**Telegraph relay: product brief**

**Who needs it and why**
- Telegraph offices on long lines. The line current is too weak to drive a register or sounder, so the relay switches a local battery in step with it.

**Line side**
- Works on 10 to 20 mA, in either direction.
- 300 ohms between the line terminals, within 10%, to match the line's other instruments.
- Follows hand keying at 25 words a minute.

**Local side**
- Switches 12 V at 0.5 A.
- The local circuit closes when line current stops, because these lines carry current at rest.
- No metal in common with the line circuit.
- The operator can open the local circuit by hand.

**Operator's settings**
- Matched to the day's line current with the fingers alone, from above.
- Contact opening can be set from 0.1 to 1 mm and locked; a screwdriver is allowed.

**Size and fixing**
- At most 220 mm long, 155 mm wide and 135 mm high, over everything that sticks out.
- At most 1.5 kg.
- Fixed to a wooden table from above with two 3 mm wood screws.
- Outside wires are bare copper, 0.5 to 1.5 mm.

**Handling loads, without damage**
- 30 N down on the moving part, where the line current acts on it.
- 50 N down on the hand switch.
- 0.5 N m on the line-current control at either end of its range.

**Environment**
- Dry, heated office; daily use.

**Making**
- 200 a year, by an instrument workshop.
- Dies and moulds cannot be paid back at this number.
- The shop has no heat-treatment furnace.

**Design reasoning**

**1. What the line gives us**

At 15 mA and 300 ohms the relay gets 4.5 V and about 70 mW. Everything that moves must be light, and the magnet needs many turns. The current may flow either way, so I use a plain soft-iron magnet: its pull follows the square of the flux and ignores direction.

**2. Two coils, not one**

Each coil has 6,400 turns of 0.22 mm enamelled wire. Over a 9.4 mm barrel and 50.1 mm of length that makes 31 layers, 7.5 mm deep in 8.1 mm of room. The mean turn is 16.9 mm across, so a coil takes 340 m of wire and measures 154 ohms; the pair measures 308.

One coil with all 12,800 turns would be about 15 mm deep. Its mean turn grows to 24 mm and its resistance to about 440 ohms, far over the limit.

The 7 mm cores end in 9.2 mm poles. Cores, yoke and armature are low-carbon steel, annealed outside after the last cut, so that little magnetism stays when the current stops.

**3. A level lever over upright coils**

With the coils lying flat, the pole axis would be only 15 mm above the plate. An upright lever with a 26 mm magnet arm and a 56 mm contact arm on the same side would then have its pivot or its contact below the plate, unless a cradle lifted the coils. Upright coils need no cradle, and the line-current control can face up.

The armature sits 26 mm from the pivot and the contact 56 mm, so the contact moves 2.15 times as far. Contact bracket, coils, pivot and spring column follow in that order along the base.

**4. Pull against spring**

As set, the contact travels 1.96 mm and the widest air gap is 1.2 mm. At 15 mA the pair gives 192 ampere-turns:
- Gap flux density: μ0 × 192 / 2.4 mm = 0.10 T.
- Pull on two 66 mm² poles: 0.53 N, or 14 N mm at the lever.
- The iron takes some of this; I estimate 11 N mm.

The spring gives 0.45 N at its hook, 22 mm from the pivot, or 9.9 N mm. The lever's front-heavy weight uses 5.4 of that. The remaining 4.5 N mm presses the contact with 0.08 N and is what the magnet must beat.

**5. Which screw carries the contact**

The local circuit must close at rest, so the silver-alloy point is on the upper screw, where the spring holds the lever. The lower screw has an acetate tip. It stops the lever with 0.3 mm still open at the poles, so residual magnetism has less hold.

Both are M5 × 0.8 screws in slit arms, each locked by an M2.5 clamp screw. A 0.1 mm change is an eighth of a turn.

**6. Matching the day's current**

A knob on the column turns an M4 × 0.5 lead screw. Its nut cannot turn, because its arm lies in the column's slot, so it moves 13 mm and stretches the spring. Force runs from 0.45 to 1.1 N at 0.05 N/mm. The thread's 2.5° lead angle keeps the setting. A cord on a friction peg would be simpler, but it can slip.

**7. A dead plate under live standards**

Wood moves too much to hold a 0.3 mm gap, so magnet and standards share a 3.04 mm brass plate. Pillar, bracket and column belong to the local circuit. Each stands on a 3 mm laminate disc, with laminate bushes round its fixings. Laminate steady pins aim the pillar and column.

The line's wires pass the plate in acetal bushes. A wire joins pillar to column, so the spring (about 0.8 ohm) is a second path round the pivots.

**8. Pivot**

The steel arbor has 1.95 mm journals in 2.0 mm holes and 0.08 mm of end play. Two brass cheeks carry it. Each is keyed on the cross bar by a tenon and held by a thumb screw, so the lever comes out without tools. The cross bar's shoulders set the gap between the cheeks, and their scatter alone could take the end play past 0.1 mm. Each arbor is therefore turned last, 0.08 mm shorter between its shoulders than its own cross bar, to within 0.02 mm.

**9. Opening the local circuit**

A tapered plug bridges a 1 mm gap between two brass blocks. A knife switch would need a hinge and a sprung jaw; the plug needs only tapered holes. At 1:10 it holds by friction, and a second hole parks it.

**10. Base**

A solid brass base of 200 × 115 × 26 mm would weigh about 5 kg. Mahogany keeps the relay near 1.3 kg and takes the wire channels underneath.

**Making, at 200 a year**
- **Plate and yoke:** laser cut from sheet; the plate's four wood-screw holes are then countersunk.
- **Lever, cheeks, cross bar, bracket and blocks:** milled from brass bar, with inside corners as round as the cutter, except in the cross bar's square socket.
- **Pillar, column, cap, foot and adjusting knobs:** turned brass, with reliefs at the outside threads.
- **Bobbins:** turned from phenolic laminate and notched over the yoke. Slots in the foot lead the wire ends in and out.
- **Base:** routed, drilled and varnished, grain along its length.
- **Covers:** cut from card, rolled and glued.
- **Bought:** winding wire, contact rivets, solder tags, wood screws, nuts, washers and small standard screws.

**Assembly**
1. Cement the cores in the bobbins; wind the coils, solder on their leads and cover them.
2. Build the column with slider, lead screw, cap and knob. Press the cross bar on the pillar, and turn the arbor to match it.
3. Join bracket and foot, with the stop screw fitted.
4. Fit contact, sleeve, arbor, armature and spring anchor to the lever.
5. Bolt yoke, coils and the three standards to the plate.
6. Hang the lever between the cheeks; fit the contact screw, clamp screws and spring.
7. Screw plate and blocks to the base, wire the underside and insert the plug.
8. Set gap, travel and spring, then test with keyed current.

**Check against the brief**
- **10 to 20 mA:** to be tested. With travel closed to 0.3 mm I estimate 55 N mm at 15 mA, hence about 24 at 10 mA, against 5.2 needed, since the spring is then 0.7 mm longer.
- **Either direction:** met.
- **300 ohms within 10%:** met, 308 at 20 °C. With 5% for the wire's tolerance it is 323, under the limit of 330.
- **25 words a minute:** to be tested. A dot lasts 48 ms. With 0.3 mm of travel and a bare 4.5 V supply I expect the lever to start after about 22 ms. The 1.96 mm setting is too slow for this traffic.
- **12 V, 0.5 A:** to be tested at 0.08 N of contact force.
- **Closes at rest:** to be tested. The spring outweighs the lever at every setting, because the lead screw's long collar stops the nut where the spring still gives 0.45 N. With a collar 4 mm shorter the spring could be slackened to 0.25 N. Then 0.25 N × 22 mm = 5.5 N mm would only just balance the lever's weight, and nothing useful would be left to press the contact. The spring must also beat the magnetism left at the 0.3 mm gap, which isn't shown: it has to be measured on annealed parts before release, and the stop screw raised if the lever sticks.
- **Separate circuits:** met. The live armature does come within 0.3 mm of the poles. If the stop is set too low it makes the plate live, but still not the line.
- **Local circuit opened by hand:** met, by the plug.
- **Line-current control by fingers, from above:** met.
- **Opening 0.1 to 1 mm, lockable:** met, 0 to 1.96 mm from the present setting.
- **Size:** met, 200 × 137 × 122 mm, including the plug's knob and the upper screw.
- **Mass:** met, about 1.3 kg.
- **Table screws:** met, two 3.5 mm holes.
- **Wires:** met. The M4 binding screws' heads overlap their shanks by 1.5 mm all round.
- **30 N on the lever:** met. Bending is 30 × 26 × 30 / 56 = 418 N mm. At the armature screw's hole, the weakest section, that gives 114 MPa in brass good for about 200.
- **50 N on the plug:** met. It spreads the blocks with about 80 N, and the wood screws bear on the mahogany at less than 2 MPa on average. The overhang of the blocks raises that to about 10 MPa at the holes' mouths, against some 45 along the grain.
- **0.5 N m on the control:** to be tested. The screw's 3.35 mm core sees 68 MPa in shear and, from the jammed nut, about 70 in tension. Together that is about 140 MPa, against a yield of about 400 for the drawn steel. At the lower stop, though, the torque also tries to unscrew the cap, which is set in thread lacquer.
- **Daily use:** not shown. Wear of contacts and pivots has to be worked out from a day's signals and tried in a long keyed run.
- **No dies, moulds or furnace:** met. Our own pieces are cut, turned, milled, bent or wound, and annealing goes outside.

design.py (build123d, millimetres) builds the pieces and their assembly, and ends with product, the parts list, where each made piece names the folder of its shop programs. Its other words: bodies: what moves as one, the first standing still; joins: how the copies of a body hold; joints: a tree, each at 0 in the pose drawn; after: joints that move first; holds_by: the pair that keeps a setting, or hand, or load; loose: taken away before the rest moves; flexible: thin and springy; stops: copies that meet at the end of a range; couples: gears, screws, belts and cables; springs: their two ends; cables: drawn only; order: each copy with the way it comes from, and how far; show: about six seconds of the product at work; comes_out: pulls right out; in_place: wound, tied or threaded where it sits; yearly: how many are made in a year; spec: the ratings, loads, sizes and flows of such a product. Part 1 of 2:

FILE: design.py
"""Morse telegraph relay: two upright coils pull a sprung lever from its contact screw down on a stop screw."""
from math import copysign, cos, pi, radians, sin

from build123d import *


PRESS, ARBOR_PRESS, PLUG_PRESS = 0.03, 0.02, 0.06  # interference in reamed holes
BOND = 0.05  # play that solder or cement fills
PILOT = 0.05  # play of the length that leads a press fit in
M2, M2_5, M3, M4, M5 = (2, 0.4), (2.5, 0.45), (3, 0.5), (4, 0.7), (5, 0.8)  # diameter, pitch
LEAD_THREAD, CAP_THREAD = (4, 0.5), (11, 0.5)
M2_CLEAR, M2_5_CLEAR, M3_CLEAR, M4_CLEAR, M4_WIDE = 2.2, 2.7, 3.2, 4.2, 4.5
RELIEF = {0.4: 0.9, 0.45: 0.9, 0.5: 0.9, 0.7: 1.1, 0.8: 1.3}  # width of a thread's relief, by pitch
KNURL_PITCH, KNURL_DEPTH = 0.8, 0.15

# Base and plate
BASE_W, BASE_L, BASE_H = 115, 200, 26
LEDGE_Z, LEDGE_W, STEP_Z, COVE_W, COVE_R, BEVEL = 16, 1.5, 18, 7, 9.525, 0.7
MOUNT_Y, MOUNT_D, MOUNT_SINK_D, MOUNT_SINK = 84, 3.5, 6.5, 1.2
PLATE_W, PLATE_L, PLATE_T = 73, 153, 3.04
PLATE_SCREWS = [(x, y) for x in (-29, 29) for y in (-68.5, 68.5)]
PLATE_SCREW, BLOCK_SCREW = (3, 16), (2.5, 20)  # wood screws: diameter, length
PLATE_PILOT, BLOCK_PILOT, PILOT_DEPTH = 2.1, 1.8, 15
DECK = BASE_H + PLATE_T

# Stations along the lever
FOOT_Y, CONTACT_Y, COIL_Y, PIVOT_Y, SPRING_Y, COLUMN_Y = -60, -36, -6, 20, 43, 63
PIVOT_Z = DECK + 63
SWING, AIR_GAP = 2, 0.3  # the lever rests with its tip up, and lies level when pulled

# Insulators and studs: the three standards are live, the plate is not
DISC_D, FOOT_DISC_D, DISC_T = 20.5, 26.2, 3
STAND = DECK + DISC_T
BUSH_D, BUSH_L, BUSH_BORE, BUSH_SEAT, FLANGE_D, FLANGE_T = 6.5, 5, 4.2, 6.6, 8.5, 1.2
STUD_L, CORE_STUD_L, M4_WASHER, WAVE_WASHER = 13.5, 14, 0.8, 0.5
PIN_D, PIN_L, PIN_IN, PIN_X = 2.5, 8, 2, 5.8  # two insulating steady pins aim the pillar and two the column
STANDARDS = [(0, PIVOT_Y), (0, COLUMN_Y)]
PINS = [(side * PIN_X, y) for _, y in STANDARDS for side in (-1, 1)]
TAG_T, TAG_W, TAG_LEG, TAG_EYE = 0.3, 3, 9, 1.6  # angled solder tags keep soft wire out of the fixings
STUD_TAG, SOLE_TAG = (4.3, 8, 6.5), (3.2, 6, 4)  # bore, ring, reach of the leg

LEVER_W, LEVER_H, LEVER_TIP, LEVER_TAIL = 4, 4.5, 58, 26.5
LEVER_FILLET = 1.2  # the cutter's radius beside hub and arch
HUB_D, ARCH_R, ARMATURE_R, ARMATURE_L = 8.5, 7.5, 5, 46
ARCH_H = 7.3  # the crown is flat under the screw's head
SEAT_H, ARCH_PLAY = 3.8, 0.15  # the arch's thick crown bears on a flat notch in the armature
ARMATURE_AT, CONTACT_AT, ANCHOR_AT = COIL_Y - PIVOT_Y, CONTACT_Y - PIVOT_Y, SPRING_Y - PIVOT_Y
CONTACT_D, CONTACT_L, CONTACT_HEAD_D, CONTACT_HEAD = 1.5, 6.5, 2.5, 1
SLEEVE_D, SLEEVE_MID, SLEEVE_END_D, SLEEVE_L, SLEEVE_COLLAR, SLEEVE_MOUTH = 5, 13, 4.2, 20, 0.8, 3.3
ARBOR_D, JOURNAL_D, JOURNAL_L, JOURNAL_PLAY, END_PLAY = 3, 2, 2.4, 0.05, 0.08
ARBOR_COLLAR_D, ARBOR_COLLAR, ARBOR_LAND, LEAD_IN = 3.8, 0.8, 6.5, 0.5  # only the land by the collar is a press fit

# Electromagnet: 6,400 turns of 0.22 mm wire a coil, in 31 layers, 154 ohms
# 15 mA pull the resting lever with 11 N mm, and with 55 once the travel is screwed down to 0.3 for traffic
COIL_X, COIL_D, COVER_T, SEAM = 18.5, 26.2, 0.3, 1
BOBBIN_D, BOBBIN_H, BOBBIN_FOOT, BOBBIN_TOP = 29.5, 59.9, 7.7, 2.1
BARREL_D, BARREL_FILLET, CORE_D, POLE_D, CORE_PLAY = 9.4, 2, 7, 9.2, 0.2
LEAD_AT, LEAD_HOLE, LEAD_SLOT = 10.5, 1.5, 2.4
START_AT, FINISH_AT = 6, 12.4  # one slot runs in to the barrel, the other out past the last layer
LEAD_BUSH_D, LEAD_BUSH_L, LEAD_FLANGE_D, LEAD_SEAT, LEAD_POCKET = 3.4, 3.5, 5, 3.5, (5.5, 1)
YOKE_W, YOKE_T, YOKE_PLAY = 13, 4.76, 0.3
CORE_L = PIVOT_Z - LEVER_H / 2 - AIR_GAP - DECK - YOKE_T
BOBBIN_Z = DECK + YOKE_PLAY
POLE_SEAT = YOKE_PLAY + BOBBIN_H - YOKE_T
WINDING_L = BOBBIN_H - BOBBIN_FOOT - BOBBIN_TOP
COILS = [(-COIL_X, COIL_Y), (COIL_X, COIL_Y)]
LEADS = [(x, y + side * LEAD_AT) for x, y in COILS for side in (-1, 1)]

# Pivot standard
PILLAR_H = 46
PILLAR_SQUARE, PILLAR_SQUARE_L, PILLAR_CORNERS = 4, 4, 5.4  # keys the cross bar
BAR_W, BAR_H, FORK_GAP = 9, 7, 33
CHEEK_T, CHEEK_H, CHEEK_CROWN, OIL_SINK = 2.5, 18.5, 1.2, 3
GROOVE_W, GROOVE, TENON, TENON_PLAY, CHEEK_HOLE = 5, 0.7, 0.6, 0.03, 3.1  # a tenon keys each cheek on the cross bar
BAR_Z, BAR_END = STAND + PILLAR_H, FORK_GAP / 2 + TENON
THUMB_D, THUMB_H, THUMB_L, THUMB_COLLAR, THUMB_COVE, THUMB_COVE_Z = 10.5, 8, 8, 6.4, 3, 3.3

# Contact bracket: y as in the product, heights above the foot
FOOT_D, FOOT_T, FOOT_SCREW_X = 25.5, 5.7, 8.2
BRACKET_Z = STAND + FOOT_T
BRACKET_T, BRACKET_H, BACK_Y, THROAT_Y, CROWN_R, ARMPIT_R = 6, 70.4, -61.3, -48.5, 19.5, 7
TOE_H, FLARE_H, FLARE_R = 2.6, 21, 20
ARM_H, JAW, BOSS_D = 8, 16, 8.6
BOSS_FILLET = 1.6  # the ball mill's radius behind each boss
ARMS = [BRACKET_H - ARM_H / 2, BRACKET_H - 1.5 * ARM_H - JAW]
SLIT_W, SLIT_Y, SAW_D, CLAMP_Y = 0.7, -49.5, 50, -43
SOLE_SCREWS, SOLE_DEPTH, TOE_SINK = [-3, 7], 7, 6.8  # the front one is countersunk, the rear one holds a tag
SOLE_HOLE, SOLE_HOLE_Y = 11, 6  # keeps that screw and its tag 1.5 from the plate
TOE_SCREW = (3, 10, 5.5, 1.65)  # ISO 2009: diameter, length, head and its height
KNOB_D, KNOB_T, KNOB_H, KNOB_HUB, KNOB_RING = 20.3, 4.2, 6.8, 5.3, (5.6, 3.175, 0.5)  # ring: radius, ball, depth
SHANK_SPIGOT, SHANK_SPIGOT_L = 3, 4
CONTACT_SCREW_L, POINT_HEAD_D, POINT_PROUD, POINT_DOME = 16.5, 2, 1, 1.5
POINT_D, POINT_L = 1.2, 2  # the point's shank, soldered in the screw
STOP_SCREW_L, TIP_D, TIP_L, TIP_PROUD = 18.5, 2, 4.5, 2
STOP_Z = PIVOT_Z - CONTACT_L / 2
CONTACT_Z = PIVOT_Z + (CONTACT_L / 2 + POINT_DOME - CONTACT_AT * sin(radians(SWING))) / cos(radians(SWING)) - POINT_DOME
TRAVEL = CONTACT_Z - STOP_Z - CONTACT_L

# Spring column: heights above its disc
COLUMN_D, COLUMN_H, SLOT_W, SLOT_Z, SLOT_CORNER = 12, 39.5, 3.6, 8.5, 1.2
COLUMN_BORE, NUT_FLOOR, COLUMN_FLOOR, SLOT_BACK, CAP_SPIGOT, CAP_RECESS = 8, 10, 2.5, 3, 3.5, 5
HEEL_Z = COLUMN_FLOOR + 0.5  # the lead screw's end float
CAP_D, CAP_RIM, CAP_H, NECK_D, NECK_SHOWN = 14.5, 5, 9.6, 5.5, 2
COLLAR_D, COLLAR_Z, SQUARE, SQUARE_L, HEEL_D, HEEL_L, KNOB_TAP = 7.5, 33, 4, 3.5, 3.2, 5.5, 6.5  # the collar keeps the spring from going slack
TENSION_KNOB_D, TENSION_KNOB_T, TENSION_KNOB_H, TENSION_RING = 19.5, 4.8, 9.2, (5.3, 7.938, 0.7)
KNOB_SCREW, KNOB_SINK = (2.5, 10, 4.7, 1.5), 5.5  # ISO 2009: diameter, length, head and its height
KNOB_SEAT = COLUMN_H + CAP_H + NECK_SHOWN
NUT_D, NUT_H, NUT_Z, NUT_FLAT = 7.85, 10, 23, 2.8
SLIDER_T, SLIDER_H, SLIDER_HEAD, SLIDER_HEAD_H = 3.5, 7.5, 7.5, 5.5
SLIDER_Z = STAND + NUT_Z + SLIDER_H / 2
SLIDER_UP, SLIDER_DOWN = COLLAR_Z - NUT_Z - NUT_H, NUT_Z - NUT_FLOOR  # the nut lands on collar and floor
ANCHOR_END = LEVER_TAIL - ANCHOR_AT
SLIDER_END = SPRING_Y - ANCHOR_END - COLUMN_Y
WIRE_D, WIRE_HOLE, HOOK_R, EYE_R, EYE_KINK, EYE_TURN, ANCHOR_SHANK = 0.5, 0.8, 0.7, 1.1, 50, 285, 6
HOOK_OUT = 3.2  # from the middle of lever or arm to the hook's centre
WIRE_OFF = (WIRE_HOLE - WIRE_D) / 2  # its screw presses an anchor against the far side of the hole
ANCHOR_TAP, ANCHOR_DRILL = 2.8, 3.4  # the drill's point stops short of that side and leaves it whole
ANCHOR_SCREW_D, ANCHOR_SCREW_H, ANCHOR_SCREW_L, ANCHOR_RIM = 7, 1.8, 4.3, (0.3, 1.3)
DOG_D, DOG_L = 1.2, 0.6  # the screw's plain point
# Tinned music wire, wound open so that it has no initial tension: 0.45 N as set, rising to 1.1 N over the slider's travel
SPRING_D, SPRING_WIRE, SPRING_COILS, SPRING_FREE = 4, 0.28, 24, 16.3

# Terminals and plug switch: top screws take the outside wires, end screws the relay's own
BLOCK, BLOCK_L, BLOCK_Y, BLOCK_HOLE_AT, BLOCK_HOLE, BLOCK_SINK = 8.5, 27, 38.2, 7.5, 2.7, 5.5
BLOCK_X, BLOCK_Z = (BASE_W + BLOCK) / 2, LEDGE_Z - BLOCK / 2
PLUG_Y, SWITCH_GAP, SWITCH_END, SWITCH_HOLES, SWITCH_MID = -51.8, 1, 23.8, (5.3, 17.8), 12.5
SOCKET_D, TAPER, END_TAP = 4.5, 0.1, 6.4  # plug taper 1:10; the end thread runs out in a wood screw's hole
PARK_D = 4.8  # the spare hole has the plug's taper too
PLUG_D, PLUG_BELOW, PLUG_SHOULDER, PLUG_H, PLUG_SPIGOT = 5.1, 10.5, 7, 18.3, 3
PLUG_KNOB_D, PLUG_KNOB_H = 17.8, 5.6
BLOCK_SCREW_X = BLOCK_X + (BLOCK - BLOCK_SINK) / 2 + BLOCK_SCREW[0]  # the heads lie just below the face
TERMINALS = [(-BLOCK_X, -BLOCK_Y), (-BLOCK_X, BLOCK_Y), (BLOCK_X, BLOCK_Y)]
BLOCK_SCREWS = [(x, y + side * BLOCK_HOLE_AT) for x, y in TERMINALS for side in (-1, 1)]
BLOCK_SCREWS += [(BLOCK_X, PLUG_Y + side * at) for side in (-1, 1) for at in SWITCH_HOLES]
ENDS = [(x, y + copysign(BLOCK_L / 2, y)) for x, y in TERMINALS] + [(BLOCK_X, PLUG_Y - SWITCH_END)]

# Slotted screws: thread, length, head diameter, head height, slot width
BINDING_SCREW, END_SCREW = (M4, 6, 7, 4, 0.9), (M3, 4.2, 5.5, 2.8, 0.7)
FOOT_SCREW, CLAMP_SCREW = (M4, 19, 7, 4, 0.9), (M2_5, 6, 5.3, 3.5, 0.7)
SLOT_DEPTH = 1.6  # in slot widths
FOOT_SCREWS = [(-FOOT_SCREW_X, FOOT_Y), (FOOT_SCREW_X, FOOT_Y)]

# Holes in the plate for studs and screw heads
PLATE_HOLES = [(M4_WIDE, COILS + FOOT_SCREWS), (SOLE_HOLE, [(0, FOOT_Y + SOLE_HOLE_Y)])]
BUSH_HOLES = [(BUSH_SEAT, STANDARDS), (LEAD_SEAT, LEADS)]

# Wells and wire channels under the base
WELLS = [(*COILS[0], 25), (*COILS[1], 25), (0, FOOT_Y, 30), (0, PIVOT_Y, 17), (0, COLUMN_Y, 17)]
CHANNEL_W, CHANNEL_DEPTH, WIRE_Z = 6.35, 4, 2
OUTLET_X, OUTLET_D, OUTLET_DEPTH = 44, 6, 16
WIRE_WAY, WIRE_WAY_OFF, WIRE_WAY_Z = 2, 1.5, 13  # the hole in the base's side by each end screw
OUTLETS = [(copysign(OUTLET_X, x), y + copysign(WIRE_WAY_OFF, y)) for x, y in ENDS]
CHANNELS = [(OUTLETS[0], COILS[0]), tuple(COILS), (COILS[1], (0, PIVOT_Y)), ((0, PIVOT_Y), OUTLETS[1]),
            ((0, PIVOT_Y), OUTLETS[2]), ((0, PIVOT_Y), (0, COLUMN_Y)), ((0, FOOT_Y), OUTLETS[3])]
SIDE_HOLES = [(BLOCK_PILOT, PILOT_DEPTH, BLOCK_Z, BLOCK_SCREWS), (WIRE_WAY, BASE_W / 2 - OUTLET_X, WIRE_WAY_Z, OUTLETS)]

UP = (Align.CENTER, Align.CENTER, Align.MIN)
DOWN = (Align.CENTER, Align.CENTER, Align.MAX)
FLIP = Rot(180, 0, 0)


def outline(*corners, on=Plane.XZ):
    """A closed sketch through corners (u, v); a third number is the radius of the arc that leads there, + clockwise."""
    with BuildSketch(on) as sketch:
        with BuildLine():
            for start, end in zip(corners, corners[1:] + corners[:1]):
                if len(end) == 3:
                    RadiusArc(start[:2], end[:2], end[2])
                else:
                    Line(start[:2], end[:2])
        make_face()
    return sketch.sketch.face()


def shank(thread, length, z=0, way=-1):
    """Corners of a threaded shank from its tip to its shoulder at z, with chamfer and relief."""
    r, pitch = thread[0] / 2, thread[1]
    root, relief = r - 0.65 * pitch, RELIEF[pitch]
    corners = [(0, length), (root, length), (r, length - 0.65 * pitch), (r, relief), (root, relief), (root, 0)]
    return [(u, z + way * v) for u, v in corners]


def rim(d, z0, z1):
    """Corners of a rim of two knurled beads with a round groove between them."""
    r, mid = d / 2, (z0 + z1) / 2
    return [(r - 0.6, z0), (r, z0 + 0.6), (r, mid - 0.5), (r, mid + 0.5, 0.5), (r, z1 - 0.6), (r - 0.6, z1)]


def knurl(d, z0, z1):
    """The furrows of a straight knurl on a rim."""
    count = 4 * round(pi * d / KNURL_PITCH / 4)
    with BuildPart() as furrows:
        with BuildSketch(Plane.XY.offset(z0)):
            with PolarLocations(d / 2, count, 180 / count):
                Rectangle(KNURL_DEPTH * 2 ** 0.5, KNURL_DEPTH * 2 ** 0.5, rotation=45)
        extrude(amount=z1 - z0)
    return furrows.part


def drilled(d, depth, at, along):
    """The room of a blind hole with the drill's point."""
    with BuildPart() as hole:
        revolve(outline((0, 0), (d / 2, 0), (d / 2, depth), (0, depth + 0.3 * d)), Axis.Z)
    return Plane(at, z_dir=along) * hole.part


def base_section(width, on):
    edge = [(0, 0), (0, LEDGE_Z - BEVEL), (BEVEL, LEDGE_Z), (LEDGE_W, LEDGE_Z), (LEDGE_W, STEP_Z),
            (COVE_W, BASE_H - BEVEL), (COVE_W + BEVEL, BASE_H)]
    corners = [(width / 2 - inset, z) for inset, z in edge] + [(inset - width / 2, z) for inset, z in edge[::-1]]
    corners[5] += (COVE_R,)
    corners[9] += (COVE_R,)
    return outline(*corners, on=on)


def make_base():
    with BuildPart() as base:
        extrude(base_section(BASE_W, Plane.XZ), BASE_L, both=True)
        extrude(base_section(BASE_L, Plane.YZ), BASE_W, both=True, mode=Mode.INTERSECT)
        for y in (-MOUNT_Y, MOUNT_Y):
            with Locations((0, y, BASE_H)):
                Hole(MOUNT_D / 2)
            add(drilled(MOUNT_SINK_D, MOUNT_SINK, (0, y, BASE_H), (0, 0, -1)), mode=Mode.SUBTRACT)
        for x, y in PLATE_SCREWS:
            add(drilled(PLATE_PILOT, PILOT_DEPTH, (x, y, BASE_H), (0, 0, -1)), mode=Mode.SUBTRACT)
        for x, y, d in WELLS:
            with Locations((x, y, BASE_H)):
                Hole(d / 2)
        with BuildSketch():
            for start, end in CHANNELS:
                SlotArc(Edge.make_line(start, end), CHANNEL_W)
        extrude(amount=CHANNEL_DEPTH, mode=Mode.SUBTRACT)
        for x, y in OUTLETS:
            add(drilled(OUTLET_D, OUTLET_DEPTH, (x, y, 0), (0, 0, 1)), mode=Mode.SUBTRACT)
        for d, depth, z, places in SIDE_HOLES:
            for x, y in places:
                add(drilled(d, depth, (copysign(BASE_W / 2, x), y, z), (-x, 0, 0)), mode=Mode.SUBTRACT)
    return base.part


def make_plate():
    with BuildPart() as plate:
        Box(PLATE_W, PLATE_L, PLATE_T, align=UP)
        for d, places in PLATE_HOLES + BUSH_HOLES + [(PIN_D, PINS)]:
            with Locations(*places):
                Hole(d / 2)
        with Locations(*[(x, y, PLATE_T) for x, y in PLATE_SCREWS]):
            CounterSinkHole(M3_CLEAR / 2, PLATE_SCREW[0], counter_sink_angle=90)
    return plate.part


def make_yoke():
    with BuildPart() as yoke:
        with BuildSketch():
            SlotCenterToCenter(2 * COIL_X, YOKE_W)
        extrude(amount=YOKE_T)
        with GridLocations(2 * COIL_X, 0, 2, 1):
            Hole(M4_CLEAR / 2)
    return yoke.part


def make_core():
    # It is cemented in the bobbin before winding, so that its countersunk head backs the flange; its shoulder seats on the yoke
    r, pole = CORE_D / 2, POLE_D / 2
    with BuildPart() as core:
        revolve(outline(*shank(M4, CORE_STUD_L), (r, 0), (r, POLE_SEAT - pole + r), (pole, POLE_SEAT), (pole, CORE_L), (0, CORE_L)), Axis.Z)
    return core.part


def make_bobbin():
    r, under, bore = BOBBIN_D / 2, BOBBIN_H - BOBBIN_TOP, (CORE_D + CORE_PLAY) / 2
    barrel, pole = BARREL_D / 2, POLE_D / 2
    with BuildPart() as bobbin:
        revolve(outline((bore, 0), (r, 0), (r, BOBBIN_FOOT), (barrel, BOBBIN_FOOT), (barrel, under - BARREL_FILLET),
                        (barrel + BARREL_FILLET, under, BARREL_FILLET), (r, under), (r, under + 0.6), (r - 1, under + 1.6, -1.2),
                        (pole + 2, BOBBIN_H, -60), (pole, BOBBIN_H), (bore, BOBBIN_H - pole + bore)), Axis.Z)
        with BuildSketch():
            SlotCenterPoint((COIL_X, 0), (0, 0), YOKE_W + YOKE_PLAY)
        extrude(amount=YOKE_T, mode=Mode.SUBTRACT)
        with BuildSketch():
            for ends in (-LEAD_AT, -START_AT), (LEAD_AT, FINISH_AT):
                SlotArc(Edge.make_line(*[(0, y) for y in ends]), LEAD_SLOT)
        extrude(amount=BOBBIN_FOOT, mode=Mode.SUBTRACT)
        with GridLocations(0, 2 * LEAD_AT, 1, 2):
            add(drilled(*LEAD_POCKET, (0, 0, 0), (0, 0, 1)), mode=Mode.SUBTRACT)
    return bobbin.part


def make_winding():
    # Drawn with the tape over its last layer
    r, barrel = COIL_D / 2 - COVER_T, BARREL_D / 2
    with BuildPart() as winding:
        revolve(outline((barrel, 0), (r, 0), (r, WINDING_L), (barrel + BARREL_FILLET, WINDING_L),
                        (barrel, WINDING_L - BARREL_FILLET, -BARREL_FILLET)), Axis.Z)
    return winding.part


def make_cover():
    r = COIL_D / 2
    with BuildPart() as cover:
        revolve(outline((r - COVER_T, 0), (r, 0), (r, WINDING_L), (r - COVER_T, WINDING_L)), Axis.Z, 360 - SEAM)
    return cover.part


def make_disc():
    with BuildPart() as disc:
        Cylinder(DISC_D / 2, DISC_T, align=UP)
        chamfer(disc.edges().sort_by(Axis.Z)[-1], 0.3)
        Hole(BUSH_SEAT / 2)
        with GridLocations(2 * PIN_X, 0, 2, 1):
            Hole(M2_5_CLEAR / 2)
    return disc.part


def make_foot_disc():
    with BuildPart() as disc:
        Cylinder(FOOT_DISC_D / 2, DISC_T, align=UP)
        chamfer(disc.edges().sort_by(Axis.Z)[-1], 0.3)
        with GridLocations(2 * FOOT_SCREW_X, 0, 2, 1):
            Hole(M4_CLEAR / 2)
        with Locations((0, SOLE_HOLE_Y)):
            Hole(SOLE_HOLE / 2)
    return disc.part


def make_bush():
    with BuildPart() as bush:
        Cylinder(FLANGE_D / 2, FLANGE_T, align=UP)
        Cylinder(BUSH_D / 2, BUSH_L, align=DOWN)
        Hole(BUSH_BORE / 2)
    return bush.part


def make_lead_bush():
    # Keeps a coil's lead off the plate; the bobbin shuts its flange in
    with BuildPart() as bush:
        Cylinder(LEAD_FLANGE_D / 2, FLANGE_T, align=UP)
        Cylinder(LEAD_BUSH_D / 2, LEAD_BUSH_L, align=DOWN)
        Hole(LEAD_HOLE / 2)
    return bush.part


def make_steady_pin():
    with BuildPart() as pin:
        Cylinder((PIN_D - BOND) / 2, PIN_L, align=DOWN)
        chamfer(pin.edges().sort_by(Axis.Z)[0], 0.3)
    return pin.part

def pin_holes():
    for x in (-PIN_X, PIN_X):
        add(drilled(PIN_D, PIN_IN + 0.5, (x, 0, 0), (0, 0, 1)), mode=Mode.SUBTRACT)

def make_pillar():
    corner, top = PILLAR_CORNERS / 2, PILLAR_H + PILLAR_SQUARE_L
    with BuildPart() as pillar:
        revolve(outline(*shank(M4, STUD_L), (8.6, 0), (8.6, 1.4), (7, 3.4, -2), (5.6, 6, 3.5), (5.6, 6.8), (4.9, 7.3),
                        (4.9, 17), (3.2, PILLAR_H, -260), (corner, PILLAR_H), (corner, top - 0.9),
                        (corner - 0.9, top), (0, top)), Axis.Z)
        with BuildSketch(Plane.XY.offset(PILLAR_H)):
            Circle(PILLAR_CORNERS)
            Rectangle(PILLAR_SQUARE + PRESS, PILLAR_SQUARE + PRESS, mode=Mode.SUBTRACT)
        extrude(amount=PILLAR_SQUARE_L, mode=Mode.SUBTRACT)
        pin_holes()
    return pillar.part


def make_cross_bar():
    with BuildPart() as bar:
        Box(FORK_GAP, BAR_W, BAR_H, align=UP)
        with Locations((0, 0, BAR_H / 2)):
            Box(2 * BAR_END, BAR_W, GROOVE_W - TENON_PLAY)
        Box(PILLAR_SQUARE, PILLAR_SQUARE, PILLAR_SQUARE_L + 0.2, align=UP, mode=Mode.SUBTRACT)
        add(drilled(PILLAR_SQUARE, PILLAR_SQUARE_L + 1, (0, 0, 0), (0, 0, 1)), mode=Mode.SUBTRACT)
        for side in (-1, 1):
            add(drilled(M3[0], THUMB_L + 0.5, (side * BAR_END, 0, BAR_H / 2), (-side, 0, 0)), mode=Mode.SUBTRACT)
    return bar.part


def make_cheek():
    half, eaves = BAR_W / 2, CHEEK_H - CHEEK_CROWN
    with BuildPart() as cheek:
        with BuildSketch():
            with BuildLine():
                Polyline((-half, eaves), (-half, 0), (half, 0), (half, eaves))
                ThreePointArc((half, eaves), (0, CHEEK_H), (-half, eaves))
            make_face()
        extrude(amount=CHEEK_T)
        with Locations((0, BAR_H / 2)):
            Box(BAR_W, GROOVE_W, GROOVE, align=UP, mode=Mode.SUBTRACT)
            Hole(CHEEK_HOLE / 2)
        with Locations((0, PIVOT_Z - BAR_Z, CHEEK_T)):
            CounterSinkHole(JOURNAL_D / 2, OIL_SINK / 2, counter_sink_angle=90)
    return cheek.part


def make_thumb_screw():
    r, collar, cove = THUMB_D / 2, THUMB_COLLAR / 2, THUMB_COVE_Z
    with BuildPart() as screw:
        revolve(outline(*shank(M3, THUMB_L), (collar, 0), (collar, cove - THUMB_COVE / 2),
                        (collar, cove + THUMB_COVE / 2, THUMB_COVE / 2), (r - 0.7, 5.4), (r, 6.1),
                        (r, THUMB_H - 0.7), (r - 0.7, THUMB_H), (0, THUMB_H)), Axis.Z)
        add(knurl(THUMB_D, 0, THUMB_H), mode=Mode.SUBTRACT)
    return screw.part


def anchor_screw_hole(at, along):
    with Locations(Plane(at, z_dir=along)):
        Cylinder(M2[0] / 2, ANCHOR_TAP, align=UP, mode=Mode.SUBTRACT)
    add(drilled(M2[0] - M2[1], ANCHOR_DRILL, at, along), mode=Mode.SUBTRACT)


def make_lever():
    low = -LEVER_H / 2
    with BuildPart() as lever:
        with BuildSketch(Plane.YZ) as side:
            with Locations(((LEVER_TAIL - LEVER_TIP) / 2, 0)):
                Rectangle(LEVER_TIP + LEVER_TAIL, LEVER_H)
            Circle(HUB_D / 2)
            with Locations((ARMATURE_AT, low)):
                Circle(ARCH_R)
                Rectangle(2 * ARCH_R, ARCH_R, align=(Align.CENTER, Align.MAX), mode=Mode.SUBTRACT)
            fillet([v for v in side.vertices() if abs(v.X) < HUB_D or abs(v.X - ARMATURE_AT) < ARCH_R and v.Y > 0], LEVER_FILLET)
            with Locations((ARMATURE_AT, low)):
                Circle(ARMATURE_R + ARCH_PLAY, mode=Mode.SUBTRACT)
            with Locations((ARMATURE_AT, low + SEAT_H)):
                Rectangle(ARCH_R, ARCH_R - ARMATURE_R, align=(Align.CENTER, Align.MIN))
            fillet([v for v in side.vertices() if abs(v.Y - low - SEAT_H) < 0.01], LEVER_FILLET)
            with Locations((ARMATURE_AT, low + ARCH_H)):
                Rectangle(ARCH_R, ARCH_R, align=(Align.CENTER, Align.MIN), mode=Mode.SUBTRACT)
            Circle(SLEEVE_D / 2, mode=Mode.SUBTRACT)
        extrude(amount=LEVER_W / 2, both=True)
        for y, d in (CONTACT_AT, CONTACT_D + BOND), (ARMATURE_AT, M2_CLEAR), (ANCHOR_AT, WIRE_HOLE):
            with Locations((0, y)):
                Hole(d / 2)
        anchor_screw_hole((0, LEVER_TAIL, 0), (0, -1, 0))
    return lever.part


def make_sleeve():
    # It is pressed into the lever up to its collar
    end, step, side = SLEEVE_L / 2, SLEEVE_MID / 2, LEVER_W / 2
    small, body, seat = SLEEVE_END_D / 2, (SLEEVE_D - PILOT) / 2, (SLEEVE_D + PRESS) / 2
    with BuildPart() as sleeve:
        revolve(outline((0, -end), (small, -end), (small, -step), (body, 0.4 - step), (body, -side - LEAD_IN), (seat, -side),
                        (seat, side), (HUB_D / 2, side), (HUB_D / 2, side + SLEEVE_COLLAR), (body, side + SLEEVE_COLLAR),
                        (body, step - 0.4), (small, step), (small, end), (0, end)), Axis.Z)
        with Locations((0, 0, end)):
            CounterSinkHole(ARBOR_D / 2, SLEEVE_MOUTH / 2, counter_sink_angle=90)
    return sleeve.part


def arbor_profile():
    """Corners (r, z) from journal to journal. The plain length pilots in the sleeve, and a taper leads the land in up to the collar."""
    shoulder, stop = (FORK_GAP - END_PLAY) / 2, SLEEVE_L / 2
    journal, body, land, collar = (JOURNAL_D - JOURNAL_PLAY) / 2, (ARBOR_D - PILOT) / 2, (ARBOR_D + ARBOR_PRESS) / 2, ARBOR_COLLAR_D / 2
    return [(journal, -shoulder - JOURNAL_L), (journal, -shoulder), (body, -shoulder), (body, stop - ARBOR_LAND - LEAD_IN),
            (land, stop - ARBOR_LAND), (land, stop), (collar, stop), (collar, stop + ARBOR_COLLAR), (body, stop + ARBOR_COLLAR),
            (body, shoulder), (journal, shoulder), (journal, shoulder + JOURNAL_L)]


def make_arbor():
    profile = arbor_profile()
    with BuildPart() as arbor:
        revolve(outline((0, profile[0][1]), *profile, (0, profile[-1][1])), Axis.Z)
        ends = arbor.edges().filter_by(GeomType.CIRCLE).sort_by(Axis.Z)
        chamfer([ends[0], ends[-1]], 0.3)
    return arbor.part


def make_armature():
    with BuildPart() as armature:
        with BuildSketch(Plane.YZ):
            Circle(ARMATURE_R)
            Rectangle(2 * ARMATURE_R, ARMATURE_R, align=(Align.CENTER, Align.MAX), mode=Mode.SUBTRACT)
        extrude(amount=ARMATURE_L / 2, both=True)
        with Locations((0, 0, SEAT_H)):
            Box(LEVER_W + ARCH_PLAY, 2 * ARMATURE_R, ARMATURE_R, align=UP, mode=Mode.SUBTRACT)
        Hole(M2[0] / 2)
    return armature.part


def make_foot():
    with BuildPart() as foot:
        Cylinder(FOOT_D / 2, FOOT_T, align=UP)
        with GridLocations(2 * FOOT_SCREW_X, 0, 2, 1):
            Hole(BUSH_SEAT / 2)
        with Locations(*[(0, y) for y in SOLE_SCREWS]):
            Hole(M3_CLEAR / 2)
        with Locations(Pos(0, SOLE_SCREWS[0]) * FLIP):
            CounterSinkHole(M3_CLEAR / 2, TOE_SINK / 2, counter_sink_angle=90)
    return foot.part


def bracket_side(arm_end):
    """The bracket's outline in y and z, with its arms ending at arm_end and its toe not yet rounded."""
    toe, under = FOOT_Y - FOOT_D / 2 - 0.2, ARMS[1] - ARM_H / 2
    jaw_y, jaw_z = THROAT_Y + JAW / 2, ARMS[1] + ARM_H / 2
    return outline((toe, 0), (THROAT_Y, 0), (THROAT_Y, under - ARMPIT_R), (THROAT_Y + ARMPIT_R, under, ARMPIT_R),
                   (arm_end, under), (arm_end, jaw_z), (jaw_y, jaw_z), (THROAT_Y, jaw_z + JAW / 2, JAW / 2),
                   (jaw_y, jaw_z + JAW, JAW / 2), (arm_end, jaw_z + JAW), (arm_end, BRACKET_H),
                   (BACK_Y + CROWN_R, BRACKET_H), (BACK_Y, BRACKET_H - CROWN_R, -CROWN_R), (BACK_Y, FLARE_H),
                   (toe, TOE_H, FLARE_R), on=Plane.YZ)


def make_bracket():
    with BuildPart() as bracket:
        with BuildSketch() as plan:
            with Locations((0, FOOT_Y)):
                Circle(FOOT_D / 2)
                Rectangle(BRACKET_T, 2 * FOOT_D, mode=Mode.INTERSECT)
            with Locations((0, CONTACT_Y)):
                Circle(BOSS_D / 2)
                Rectangle(BRACKET_T, CONTACT_Y - FOOT_Y, align=(Align.CENTER, Align.MAX))
            fillet(plan.vertices().filter_by(lambda v: CLAMP_Y < v.Y < CONTACT_Y), BOSS_FILLET)
        extrude(amount=BRACKET_H)
        extrude(bracket_side(CONTACT_Y + BOSS_D), BOSS_D, both=True, mode=Mode.INTERSECT)
        with Locations((0, CONTACT_Y)):
            Hole(M5[0] / 2)
        with BuildSketch(Plane.YZ):
            SlotArc(Edge.make_line(*[(SLIT_Y + SAW_D / 2, z) for z in (ARMS[1], BRACKET_H)]), SAW_D)
        extrude(amount=SLIT_W / 2, both=True, mode=Mode.SUBTRACT)
        with Locations(*[Plane.YZ * Pos(CLAMP_Y, z) for z in ARMS]):
            Hole(M2_5[0] / 2)
            Cylinder(M2_5_CLEAR / 2, BRACKET_T, align=DOWN, mode=Mode.SUBTRACT)
        for y in SOLE_SCREWS:
            add(drilled(M3[0], SOLE_DEPTH, (0, FOOT_Y + y, 0), (0, 0, 1)), mode=Mode.SUBTRACT)
    return bracket.part


def knob_ring(top, radius, ball, depth):
    return Pos(0, 0, top + ball / 2 - depth) * Solid.make_torus(radius, ball / 2)


def make_knob():
    under = KNOB_H - KNOB_T
    with BuildPart() as knob:
        revolve(outline((0, 0), (KNOB_HUB / 2, 0), (KNOB_HUB / 2, under), *rim(KNOB_D, under, KNOB_H), (0, KNOB_H)), Axis.Z)
        add(knob_ring(KNOB_H, *KNOB_RING), mode=Mode.SUBTRACT)
        add(knurl(KNOB_D, under, KNOB_H), mode=Mode.SUBTRACT)
        add(drilled(SHANK_SPIGOT, SHANK_SPIGOT_L + 1, (0, 0, 0), (0, 0, 1)), mode=Mode.SUBTRACT)
    return knob.part


def knob_spigot():
    r = (SHANK_SPIGOT + PRESS) / 2
    return [(M5[0] / 2, -0.4), (M5[0] / 2 - 0.4, 0), (r, 0), (r, SHANK_SPIGOT_L - 0.3), (r - 0.2, SHANK_SPIGOT_L), (0, SHANK_SPIGOT_L)]


def make_contact_screw():
    end = -CONTACT_SCREW_L
    with BuildPart() as screw:
        revolve(outline((0, end), (1.3, end), (M5[0] / 2, end + 1.8), *knob_spigot()), Axis.Z)
        add(knurl(SHANK_SPIGOT, 1, SHANK_SPIGOT_L), mode=Mode.SUBTRACT)
        with Locations((0, 0, end)):
            Cylinder((POINT_D + BOND) / 2, POINT_L + 0.2, align=UP, mode=Mode.SUBTRACT)
    return screw.part


def make_stop_screw():
    end = -STOP_SCREW_L
    with BuildPart() as screw:
        revolve(outline((0, end), (1.4, end), (M5[0] / 2, end + 2.2), *knob_spigot()), Axis.Z)
        add(knurl(SHANK_SPIGOT, 1, SHANK_SPIGOT_L), mode=Mode.SUBTRACT)
        with Locations((0, 0, end)):
            Cylinder(TIP_D / 2, TIP_L - TIP_PROUD, align=UP, mode=Mode.SUBTRACT)
    return screw.part


def make_stop_tip():
    with BuildPart() as tip:
        Cylinder((TIP_D - BOND) / 2, TIP_L, align=DOWN)
        chamfer(tip.edges().filter_by(GeomType.CIRCLE), 0.2)
    return tip.part


def make_column():
    r, top = COLUMN_D / 2, COLUMN_H + CAP_SPIGOT
    with BuildPart() as column:
        revolve(outline(*shank(M4, STUD_L), (8.6, 0), (8.6, 1.4), (7.6, 3, -1.8), (6.6, 5.6, 4), (6.6, 6.5), (r, 7),
                        (r, COLUMN_H), *shank(CAP_THREAD, CAP_SPIGOT, COLUMN_H, 1)[::-1]), Axis.Z)
        for d, floor in (COLUMN_BORE, NUT_FLOOR), (M4_CLEAR, COLUMN_FLOOR):
            with Locations((0, 0, floor)):
                Cylinder(d / 2, top, align=UP, mode=Mode.SUBTRACT)
        with BuildSketch(Plane.XZ.offset(SLOT_BACK)):
            with Locations((0, SLOT_Z)):
                RectangleRounded(SLOT_W, top, SLOT_CORNER, align=(Align.CENTER, Align.MIN))
        extrude(amount=COLUMN_D, mode=Mode.SUBTRACT)
        pin_holes()
    return column.part


def make_cap():
    neck = NECK_D / 2
    with BuildPart() as cap:
        revolve(outline((CAP_THREAD[0] / 2, 0), *rim(CAP_D, 0, CAP_RIM), (4.1, CAP_H, 6), (neck, CAP_H),
                        (neck, CAP_RECESS), (CAP_THREAD[0] / 2, CAP_RECESS)), Axis.Z)
        add(knurl(CAP_D, 0, CAP_RIM), mode=Mode.SUBTRACT)
    return cap.part


def make_lead_screw():
    # The spring holds its collar up against the cap, and its heel clear of the column's floor
    under_cap, top, neck = COLUMN_H + CAP_RECESS, KNOB_SEAT + SQUARE_L, (NECK_D - 0.08) / 2
    heel = [(0, HEEL_Z), (HEEL_D / 2, HEEL_Z), (HEEL_D / 2, HEEL_Z + HEEL_L)]
    with BuildPart() as screw:
        revolve(outline(*heel, *shank(LEAD_THREAD, COLLAR_Z - HEEL_Z - HEEL_L, COLLAR_Z)[2:], (COLLAR_D / 2, COLLAR_Z),
                        (COLLAR_D / 2, under_cap), (neck, under_cap), (neck, top), (0, top)), Axis.Z)
        with BuildSketch(Plane.XY.offset(KNOB_SEAT)):
            Circle(NECK_D)
            Rectangle(SQUARE - 0.1, SQUARE - 0.1, mode=Mode.SUBTRACT)
        extrude(amount=SQUARE_L, mode=Mode.SUBTRACT)
        add(drilled(M2_5[0], KNOB_TAP, (0, 0, top), (0, 0, -1)), mode=Mode.SUBTRACT)
    return screw.part


def make_tension_knob():
    top, under = TENSION_KNOB_H, TENSION_KNOB_H - TENSION_KNOB_T
    with BuildPart() as knob:
        revolve(outline((0, 0), (3.4, 0), (4.6, under, 10), *rim(TENSION_KNOB_D, under, top), (0, top)), Axis.Z)
        add(knob_ring(top, *TENSION_RING), mode=Mode.SUBTRACT)
        add(knurl(TENSION_KNOB_D, under, top), mode=Mode.SUBTRACT)
        Box(SQUARE, SQUARE, SQUARE_L + 0.5, align=UP, mode=Mode.SUBTRACT)
        add(drilled(SQUARE, SQUARE_L + 1.5, (0, 0, 0), (0, 0, 1)), mode=Mode.SUBTRACT)
        with Locations((0, 0, top)):
            CounterSinkHole(M2_5_CLEAR / 2, KNOB_SINK / 2, counter_sink_angle=90)
    return knob.part


def make_slider_nut():
    with BuildPart() as nut:
        Cylinder(NUT_D / 2, NUT_H, align=UP)
        Hole(LEAD_THREAD[0] / 2)
        with Locations((0, -NUT_FLAT)):
            Box(SLOT_W, NUT_D, NUT_H, align=(Align.CENTER, Align.MAX, Align.MIN), mode=Mode.SUBTRACT)
    return nut.part


def make_slider_arm():
    end, root, head = SLIDER_END, SLIDER_H / 2, SLIDER_HEAD_H / 2
    neck, wall = end + SLIDER_HEAD, -COLUMN_D / 2
    with BuildPart() as arm:
        extrude(outline((end, -head), (neck, -head), (wall, -root, 14), (-NUT_FLAT, -root), (-NUT_FLAT, root),
                        (wall, root), (neck, head, 14), (end, head), on=Plane.YZ), SLIDER_T / 2, both=True)
        with Locations((0, end + ANCHOR_END)):
            Hole(WIRE_HOLE / 2)
        anchor_screw_hole((0, end, 0), (0, 1, 0))
    return arm.part


def make_anchor(hooked=True):
    # Its hook is bent once the straight end is through the hole
    end = (-2 * HOOK_R, 0) if hooked else (0, -pi * HOOK_R)
    with BuildPart() as anchor:
        with BuildLine(Plane.YZ) as path:
            if hooked:
                JernArc(end, (0, -1), HOOK_R, 180)
            else:
                Line(end, (0, 0))
            Line((0, 0), (0, ANCHOR_SHANK))
            kink = JernArc((0, ANCHOR_SHANK), (0, 1), HOOK_R, -EYE_KINK)
            JernArc(kink @ 1, kink % 1, EYE_R, EYE_TURN)
        with BuildSketch(Plane((0, *end))):
            Circle(WIRE_D / 2)
        sweep(path=path.line)
    return anchor.part


def make_anchor_screw():
    # A thumb screw with a knurled rim
    r, (low, high) = ANCHOR_SCREW_D / 2, ANCHOR_RIM
    dog = [(0, -ANCHOR_SCREW_L), (DOG_D / 2, -ANCHOR_SCREW_L), (DOG_D / 2, DOG_L - 0.15 - ANCHOR_SCREW_L)]
    with BuildPart() as screw:
        revolve(outline(*dog, *shank(M2, ANCHOR_SCREW_L - DOG_L)[2:], (r - low, 0), (r, low), (r, high), (0, ANCHOR_SCREW_H, -12.5)), Axis.Z)
        add(knurl(ANCHOR_SCREW_D, 0, ANCHOR_SCREW_H), mode=Mode.SUBTRACT)
    return screw.part


def make_spring(length):
    with BuildPart() as spring:
        Cylinder(SPRING_D / 2, length, align=UP)
        Hole(SPRING_D / 2 - SPRING_WIRE)
    return spring.part


def block_holes(places):
    """Countersunk holes for a block's two wood screws, from its +x face."""
    with Locations(*[Plane.YZ * Pos(y, 0, BLOCK / 2) for y in places]):
        CounterSinkHole(BLOCK_HOLE / 2, BLOCK_SINK / 2, counter_sink_angle=90)


def socket(d=SOCKET_D, y=0):
    return Solid.make_cone((d - TAPER * BLOCK) / 2, d / 2, BLOCK, Plane((0, y, -BLOCK / 2)))


def make_terminal_block():
    with BuildPart() as block:
        Box(BLOCK, BLOCK_L, BLOCK)
        Hole(M4[0] / 2)
        block_holes([-BLOCK_HOLE_AT, BLOCK_HOLE_AT])
        add(drilled(M3[0], END_TAP + 0.5, (0, BLOCK_L / 2, 0), (0, -1, 0)), mode=Mode.SUBTRACT)
    return block.part


def make_switch_block():
    with BuildPart() as block:
        with Locations((0, (SWITCH_END + SWITCH_GAP / 2) / 2)):
            Box(BLOCK, SWITCH_END - SWITCH_GAP / 2, BLOCK)
        add(socket(), mode=Mode.SUBTRACT)
        block_holes(SWITCH_HOLES)
        with Locations((0, SWITCH_MID)):
            Hole(M4[0] / 2)
    return block.part


def make_parking_block():
    with BuildPart() as block:
        with Locations((0, -(SWITCH_END + SWITCH_GAP / 2) / 2)):
            Box(BLOCK, SWITCH_END - SWITCH_GAP / 2, BLOCK)
        add(socket(), mode=Mode.SUBTRACT)
        block_holes([-y for y in SWITCH_HOLES])
        add(socket(PARK_D, -SWITCH_MID), mode=Mode.SUBTRACT)
        add(drilled(M3[0], END_TAP + 0.5, (0, -SWITCH_END, 0), (0, 1, 0)), mode=Mode.SUBTRACT)
    return block.part


def make_plug():
    r, tip = PLUG_D / 2, (SOCKET_D - TAPER * PLUG_BELOW) / 2
    spigot, top = (PLUG_SPIGOT + PLUG_PRESS) / 2, PLUG_H + PLUG_KNOB_H
    with BuildPart() as plug:
        revolve(outline((0, -PLUG_BELOW), (tip, -PLUG_BELOW), (r, (PLUG_D - SOCKET_D) / TAPER), (r, PLUG_SHOULDER),
                        (2.2, PLUG_H, 19), (spigot, PLUG_H), (spigot, top - 0.3), (spigot - 0.2, top), (0, top)), Axis.Z)
        add(knurl(PLUG_SPIGOT, PLUG_H + 1, top - 1), mode=Mode.SUBTRACT)
    return plug.part


def make_plug_knob():
    r, bore, h = PLUG_KNOB_D / 2, PLUG_SPIGOT / 2, PLUG_KNOB_H
    with BuildPart() as knob:
        revolve(outline((bore, 0), (4, 0), (r - 1.1, 0.7, -12), (r, 2.2, -1.6), (r, 2.7), (r - 1.2, 4.3, -1.7),
                        (bore, h, -20)), Axis.Z)
    return knob.part

def slotted_screw(thread, length, head_d, head_h, slot):
    r = head_d / 2
    with BuildPart() as screw:
        revolve(outline(*shank(thread, length), (r, 0), (r, head_h - 0.3), (r - 0.3, head_h), (0, head_h)), Axis.Z)
        with Locations((0, 0, head_h)):
            Box(head_d, slot, SLOT_DEPTH * slot, align=DOWN, mode=Mode.SUBTRACT)
    return screw.part

def make_binding_screw():
    return slotted_screw(*BINDING_SCREW)


def make_end_screw():
    return slotted_screw(*END_SCREW)


def make_foot_screw():
    return slotted_screw(*FOOT_SCREW)


def make_clamp_screw():
    return slotted_screw(*CLAMP_SCREW)


# Bought parts
def make_wood_screw(d, length):
    with BuildPart() as screw:
        revolve(outline((0, -length), (0.1, -length), (d / 2, 1.2 * d - length), (d / 2, -d / 2), (d, 0), (0, 0)), Axis.Z)
        Box(2 * d, d / 4, d / 4, align=DOWN, mode=Mode.SUBTRACT)
    return screw.part


def make_countersunk_screw(d, length, head_d, head_h):
    with BuildPart() as screw:
        revolve(outline((0, -length), (d / 2, -length), (d / 2, -head_h), (head_d / 2, (head_d - d) / 2 - head_h),
                        (head_d / 2, 0), (0, 0)), Axis.Z)
        Box(head_d, d / 4, d / 4, align=DOWN, mode=Mode.SUBTRACT)
    return screw.part


def make_head_screw(d, length, head_d, head_h, cross=False):
    with BuildPart() as screw:
        Cylinder(d / 2, length, align=DOWN)
        Cylinder(head_d / 2, head_h, align=UP)
        with Locations((0, 0, head_h)):
            for turn in (0, 90) if cross else (0,):
                Box(d if cross else head_d, d / 4, head_h / 2, rotation=(0, 0, turn), align=DOWN, mode=Mode.SUBTRACT)
    return screw.part


def make_contact():
    with BuildPart() as contact:
        Cylinder(CONTACT_D / 2, CONTACT_L)
        with Locations((0, 0, CONTACT_L / 2)):
            Cylinder(CONTACT_HEAD_D / 2, CONTACT_HEAD, align=DOWN)
    return contact.part


def make_point():
    r, top = POINT_HEAD_D / 2, POINT_PROUD + POINT_L
    rise = POINT_DOME - (POINT_DOME ** 2 - r ** 2) ** 0.5
    with BuildPart() as point:
        revolve(outline((0, 0), (r, rise, -POINT_DOME), (r, POINT_PROUD), (POINT_D / 2, POINT_PROUD), (POINT_D / 2, top), (0, top)), Axis.Z)
    return point.part


def make_tag(bore, d, reach):
    with BuildPart() as tag:
        Cylinder(d / 2, TAG_T, align=UP)
        Box(TAG_W, reach, TAG_T, align=(Align.CENTER, Align.MIN, Align.MIN))
        Hole(bore / 2)
        with Locations((0, reach)):
            Box(TAG_W, TAG_T, TAG_LEG, align=(Align.CENTER, Align.MAX, Align.MIN))
        with Locations(Plane.XZ * Pos(0, TAG_LEG - TAG_EYE)):
            Hole(TAG_EYE / 2)
    return tag.part


def make_washer(bore, d, t):
    with BuildPart() as washer:
        Cylinder(d / 2, t, align=UP)
        Hole(bore / 2)
    return washer.part


def make_nut():
    with BuildPart() as nut:
        with BuildSketch():
            RegularPolygon(3.5, 6, major_radius=False)
            Circle(M4[0] / 2, mode=Mode.SUBTRACT)
        extrude(amount=3.2)
    return nut.part


def facing(at, way, turn=0):
    """A place whose z axis points along way, turned about it."""
    return Plane(at, z_dir=way).location * Rot(0, 0, turn)


LEVER = Pos(0, PIVOT_Y, PIVOT_Z) * Rot(-SWING, 0, 0)
COLUMN = Pos(0, COLUMN_Y, STAND)
UPPER = Pos(0, CONTACT_Y, CONTACT_Z + POINT_PROUD + CONTACT_SCREW_L)
LOWER = Pos(0, CONTACT_Y, STOP_Z - TIP_PROUD - STOP_SCREW_L) * Rot(180, 0, 0)
PLUG = Pos(BLOCK_X, PLUG_Y, LEDGE_Z)
ANCHORS = [LEVER * Pos(0, ANCHOR_AT - WIRE_OFF, -HOOK_OUT),
           Pos(0, SPRING_Y + WIRE_OFF, SLIDER_Z + HOOK_OUT) * Rot(0, 180, 0)]
HOOKS = [(place * Pos(0, -HOOK_R, WIRE_D / 2 - HOOK_R)).position for place in ANCHORS]
SPRING_L = (HOOKS[0] - HOOKS[1]).length
STUDS = [(*xy, BASE_H) for xy in COILS + FOOT_SCREWS] + [(*xy, BASE_H - FLANGE_T) for xy in STANDARDS]
TAGS = [Pos(*at) * FLIP * Pos(0, 0, M4_WASHER) * Rot(0, 0, turn) for at, turn in zip(STUDS[4:], (180, 0))]
NUTS = [Pos(*at) * FLIP * Pos(0, 0, M4_WASHER) for at in STUDS[:4]] + [place * Pos(0, 0, TAG_T) for place in TAGS]
SOLE = Pos(0, FOOT_Y + SOLE_SCREWS[1], STAND) * FLIP

if __name__ == "__main__":
    bobbin, winding, cover, core = make_bobbin(), make_winding(), make_cover(), make_core()
    disc, bush, cheek, thumb_screw, knob = make_disc(), make_bush(), make_cheek(), make_thumb_screw(), make_knob()
    anchor, anchor_screw, block = make_anchor(), make_anchor_screw(), make_terminal_block()
    binding_screw, end_screw, foot_screw, clamp_screw = make_binding_screw(), make_end_screw(), make_foot_screw(), make_clamp_screw()
    plate_screw, block_screw = make_wood_screw(*PLATE_SCREW), make_wood_screw(*BLOCK_SCREW)
    steady_pin, stud_tag = make_steady_pin(), make_tag(*STUD_TAG)
    washer, spring_washer, nut, lead_bush = make_washer(4.3, 9, M4_WASHER), make_washer(4.3, 9, WAVE_WASHER), make_nut(), make_lead_bush()
    assembly = Compound(children=[
        Location() * make_base(),  # Base-1
        Pos(0, 0, BASE_H) * make_plate(),  # Plate-1
        *[Pos(x, y, DECK) * Rot(0, 0, 100) * plate_screw for x, y in PLATE_SCREWS],  # Plate screw
        Pos(0, COIL_Y, DECK) * make_yoke(),  # Yoke-1
        *[Pos(*xy, BOBBIN_Z) * Rot(0, 0, turn) * bobbin for xy, turn in zip(COILS, (0, 180))],  # Bobbin
        *[Pos(*xy, BOBBIN_Z + BOBBIN_FOOT) * winding for xy in COILS],  # Winding
        *[Pos(*xy, BOBBIN_Z + BOBBIN_FOOT) * Rot(0, 0, turn) * cover for xy, turn in zip(COILS, (260, 195))],  # Coil cover
        *[Pos(*xy, DECK + YOKE_T) * core for xy in COILS],  # Core
        *[Pos(*xy, DECK) * disc for xy in STANDARDS],  # Disc
        *[Pos(*xy, STAND + PIN_IN) * steady_pin for xy in PINS],  # Steady pin
        *[Pos(*xy, BASE_H) * FLIP * bush for xy in STANDARDS],  # Bush
        *[Pos(*xy, BRACKET_Z) * bush for xy in FOOT_SCREWS],  # Bush
        *[Pos(*at) * FLIP * washer for at in STUDS],  # Washer
        *[place * stud_tag for place in TAGS],  # Stud tag
        *[place * spring_washer for place in NUTS],  # Spring washer
        *[place * Pos(0, 0, WAVE_WASHER) * nut for place in NUTS],  # Nut
        *[Pos(*xy, DECK) * lead_bush for xy in LEADS],  # Lead bush
        Pos(0, PIVOT_Y, STAND) * make_pillar(),  # Pillar-1
        Pos(0, PIVOT_Y, BAR_Z) * make_cross_bar(),  # Cross bar-1
        *[Plane((s * FORK_GAP / 2, PIVOT_Y, BAR_Z), (0, s, 0), (s, 0, 0)) * cheek for s in (-1, 1)],  # Cheek
        *[facing((s * (FORK_GAP / 2 + CHEEK_T), PIVOT_Y, BAR_Z + BAR_H / 2), (s, 0, 0)) * thumb_screw for s in (-1, 1)],  # Thumb screw
        LEVER * make_lever(),  # Lever-1
        LEVER * Rot(0, 90, 0) * make_sleeve(),  # Sleeve-1
        LEVER * Rot(0, 90, 0) * make_arbor(),  # Arbor-1
        LEVER * Pos(0, ARMATURE_AT, -LEVER_H / 2) * make_armature(),  # Armature-1
        LEVER * Pos(0, ARMATURE_AT, ARCH_H - LEVER_H / 2) * Rot(0, 0, 70) * make_head_screw(2, 6, 2.8, 1.6),  # Armature screw-1
        LEVER * Pos(0, CONTACT_AT) * make_contact(),  # Contact-1
        *[place * anchor for place in ANCHORS],  # Anchor
        LEVER * facing((0, ANCHOR_AT - WIRE_OFF + WIRE_D / 2 + ANCHOR_SCREW_L, 0), (0, 1, 0)) * anchor_screw,  # Anchor screw-1
        facing((0, SPRING_Y + WIRE_OFF - WIRE_D / 2 - ANCHOR_SCREW_L, SLIDER_Z), (0, -1, 0)) * anchor_screw,  # Anchor screw-2
        facing(HOOKS[1], HOOKS[0] - HOOKS[1]) * make_spring(SPRING_L),  # Spring-1
        Pos(0, FOOT_Y, DECK) * make_foot_disc(),  # Foot disc-1
        Pos(0, FOOT_Y, STAND) * make_foot(),  # Foot-1
        Pos(0, 0, BRACKET_Z) * make_bracket(),  # Bracket-1
        Pos(0, FOOT_Y + SOLE_SCREWS[0], STAND + (TOE_SINK - TOE_SCREW[0]) / 2 - TOE_SCREW[3]) * FLIP * make_countersunk_screw(*TOE_SCREW),  # Toe screw-1
        SOLE * make_tag(*SOLE_TAG),  # Sole tag-1
        SOLE * Pos(0, 0, TAG_T) * make_washer(3.2, 7, WAVE_WASHER),  # Sole washer-1
        SOLE * Pos(0, 0, TAG_T + WAVE_WASHER) * make_head_screw(3, 12, 5.6, 2.4, cross=True),  # Sole screw-1
        *[Pos(*xy, BRACKET_Z + FLANGE_T) * Rot(0, 0, turn) * foot_screw for xy, turn in zip(FOOT_SCREWS, (30, 145))],  # Foot screw
        *[facing((-BRACKET_T / 2, CLAMP_Y, BRACKET_Z + z), (-1, 0, 0), turn) * clamp_screw for z, turn in zip(ARMS, (20, 70))],  # Clamp screw
        UPPER * make_contact_screw(),  # Contact screw-1
        Pos(0, CONTACT_Y, CONTACT_Z) * make_point(),  # Point-1
        LOWER * make_stop_screw(),  # Stop screw-1
        *[place * knob for place in (UPPER, LOWER)],  # Knob
        Pos(0, CONTACT_Y, STOP_Z) * make_stop_tip(),  # Stop tip-1
        COLUMN * make_column(),  # Column-1
        COLUMN * Pos(0, 0, COLUMN_H) * make_cap(),  # Cap-1
        COLUMN * make_lead_screw(),  # Lead screw-1
        COLUMN * Pos(0, 0, KNOB_SEAT) * make_tension_knob(),  # Tension knob-1
        COLUMN * Pos(0, 0, KNOB_SEAT + TENSION_KNOB_H) * Rot(0, 0, 45) * make_countersunk_screw(*KNOB_SCREW),  # Knob screw-1
        COLUMN * Pos(0, 0, NUT_Z) * make_slider_nut(),  # Slider nut-1
        Pos(0, COLUMN_Y, SLIDER_Z) * make_slider_arm(),  # Slider arm-1
        *[Pos(*xy, BLOCK_Z) * Rot(*turn) * block for xy, turn in zip(TERMINALS, [(0, 0, 180), (0, 180, 0), (0, 0, 0)])],  # Terminal block
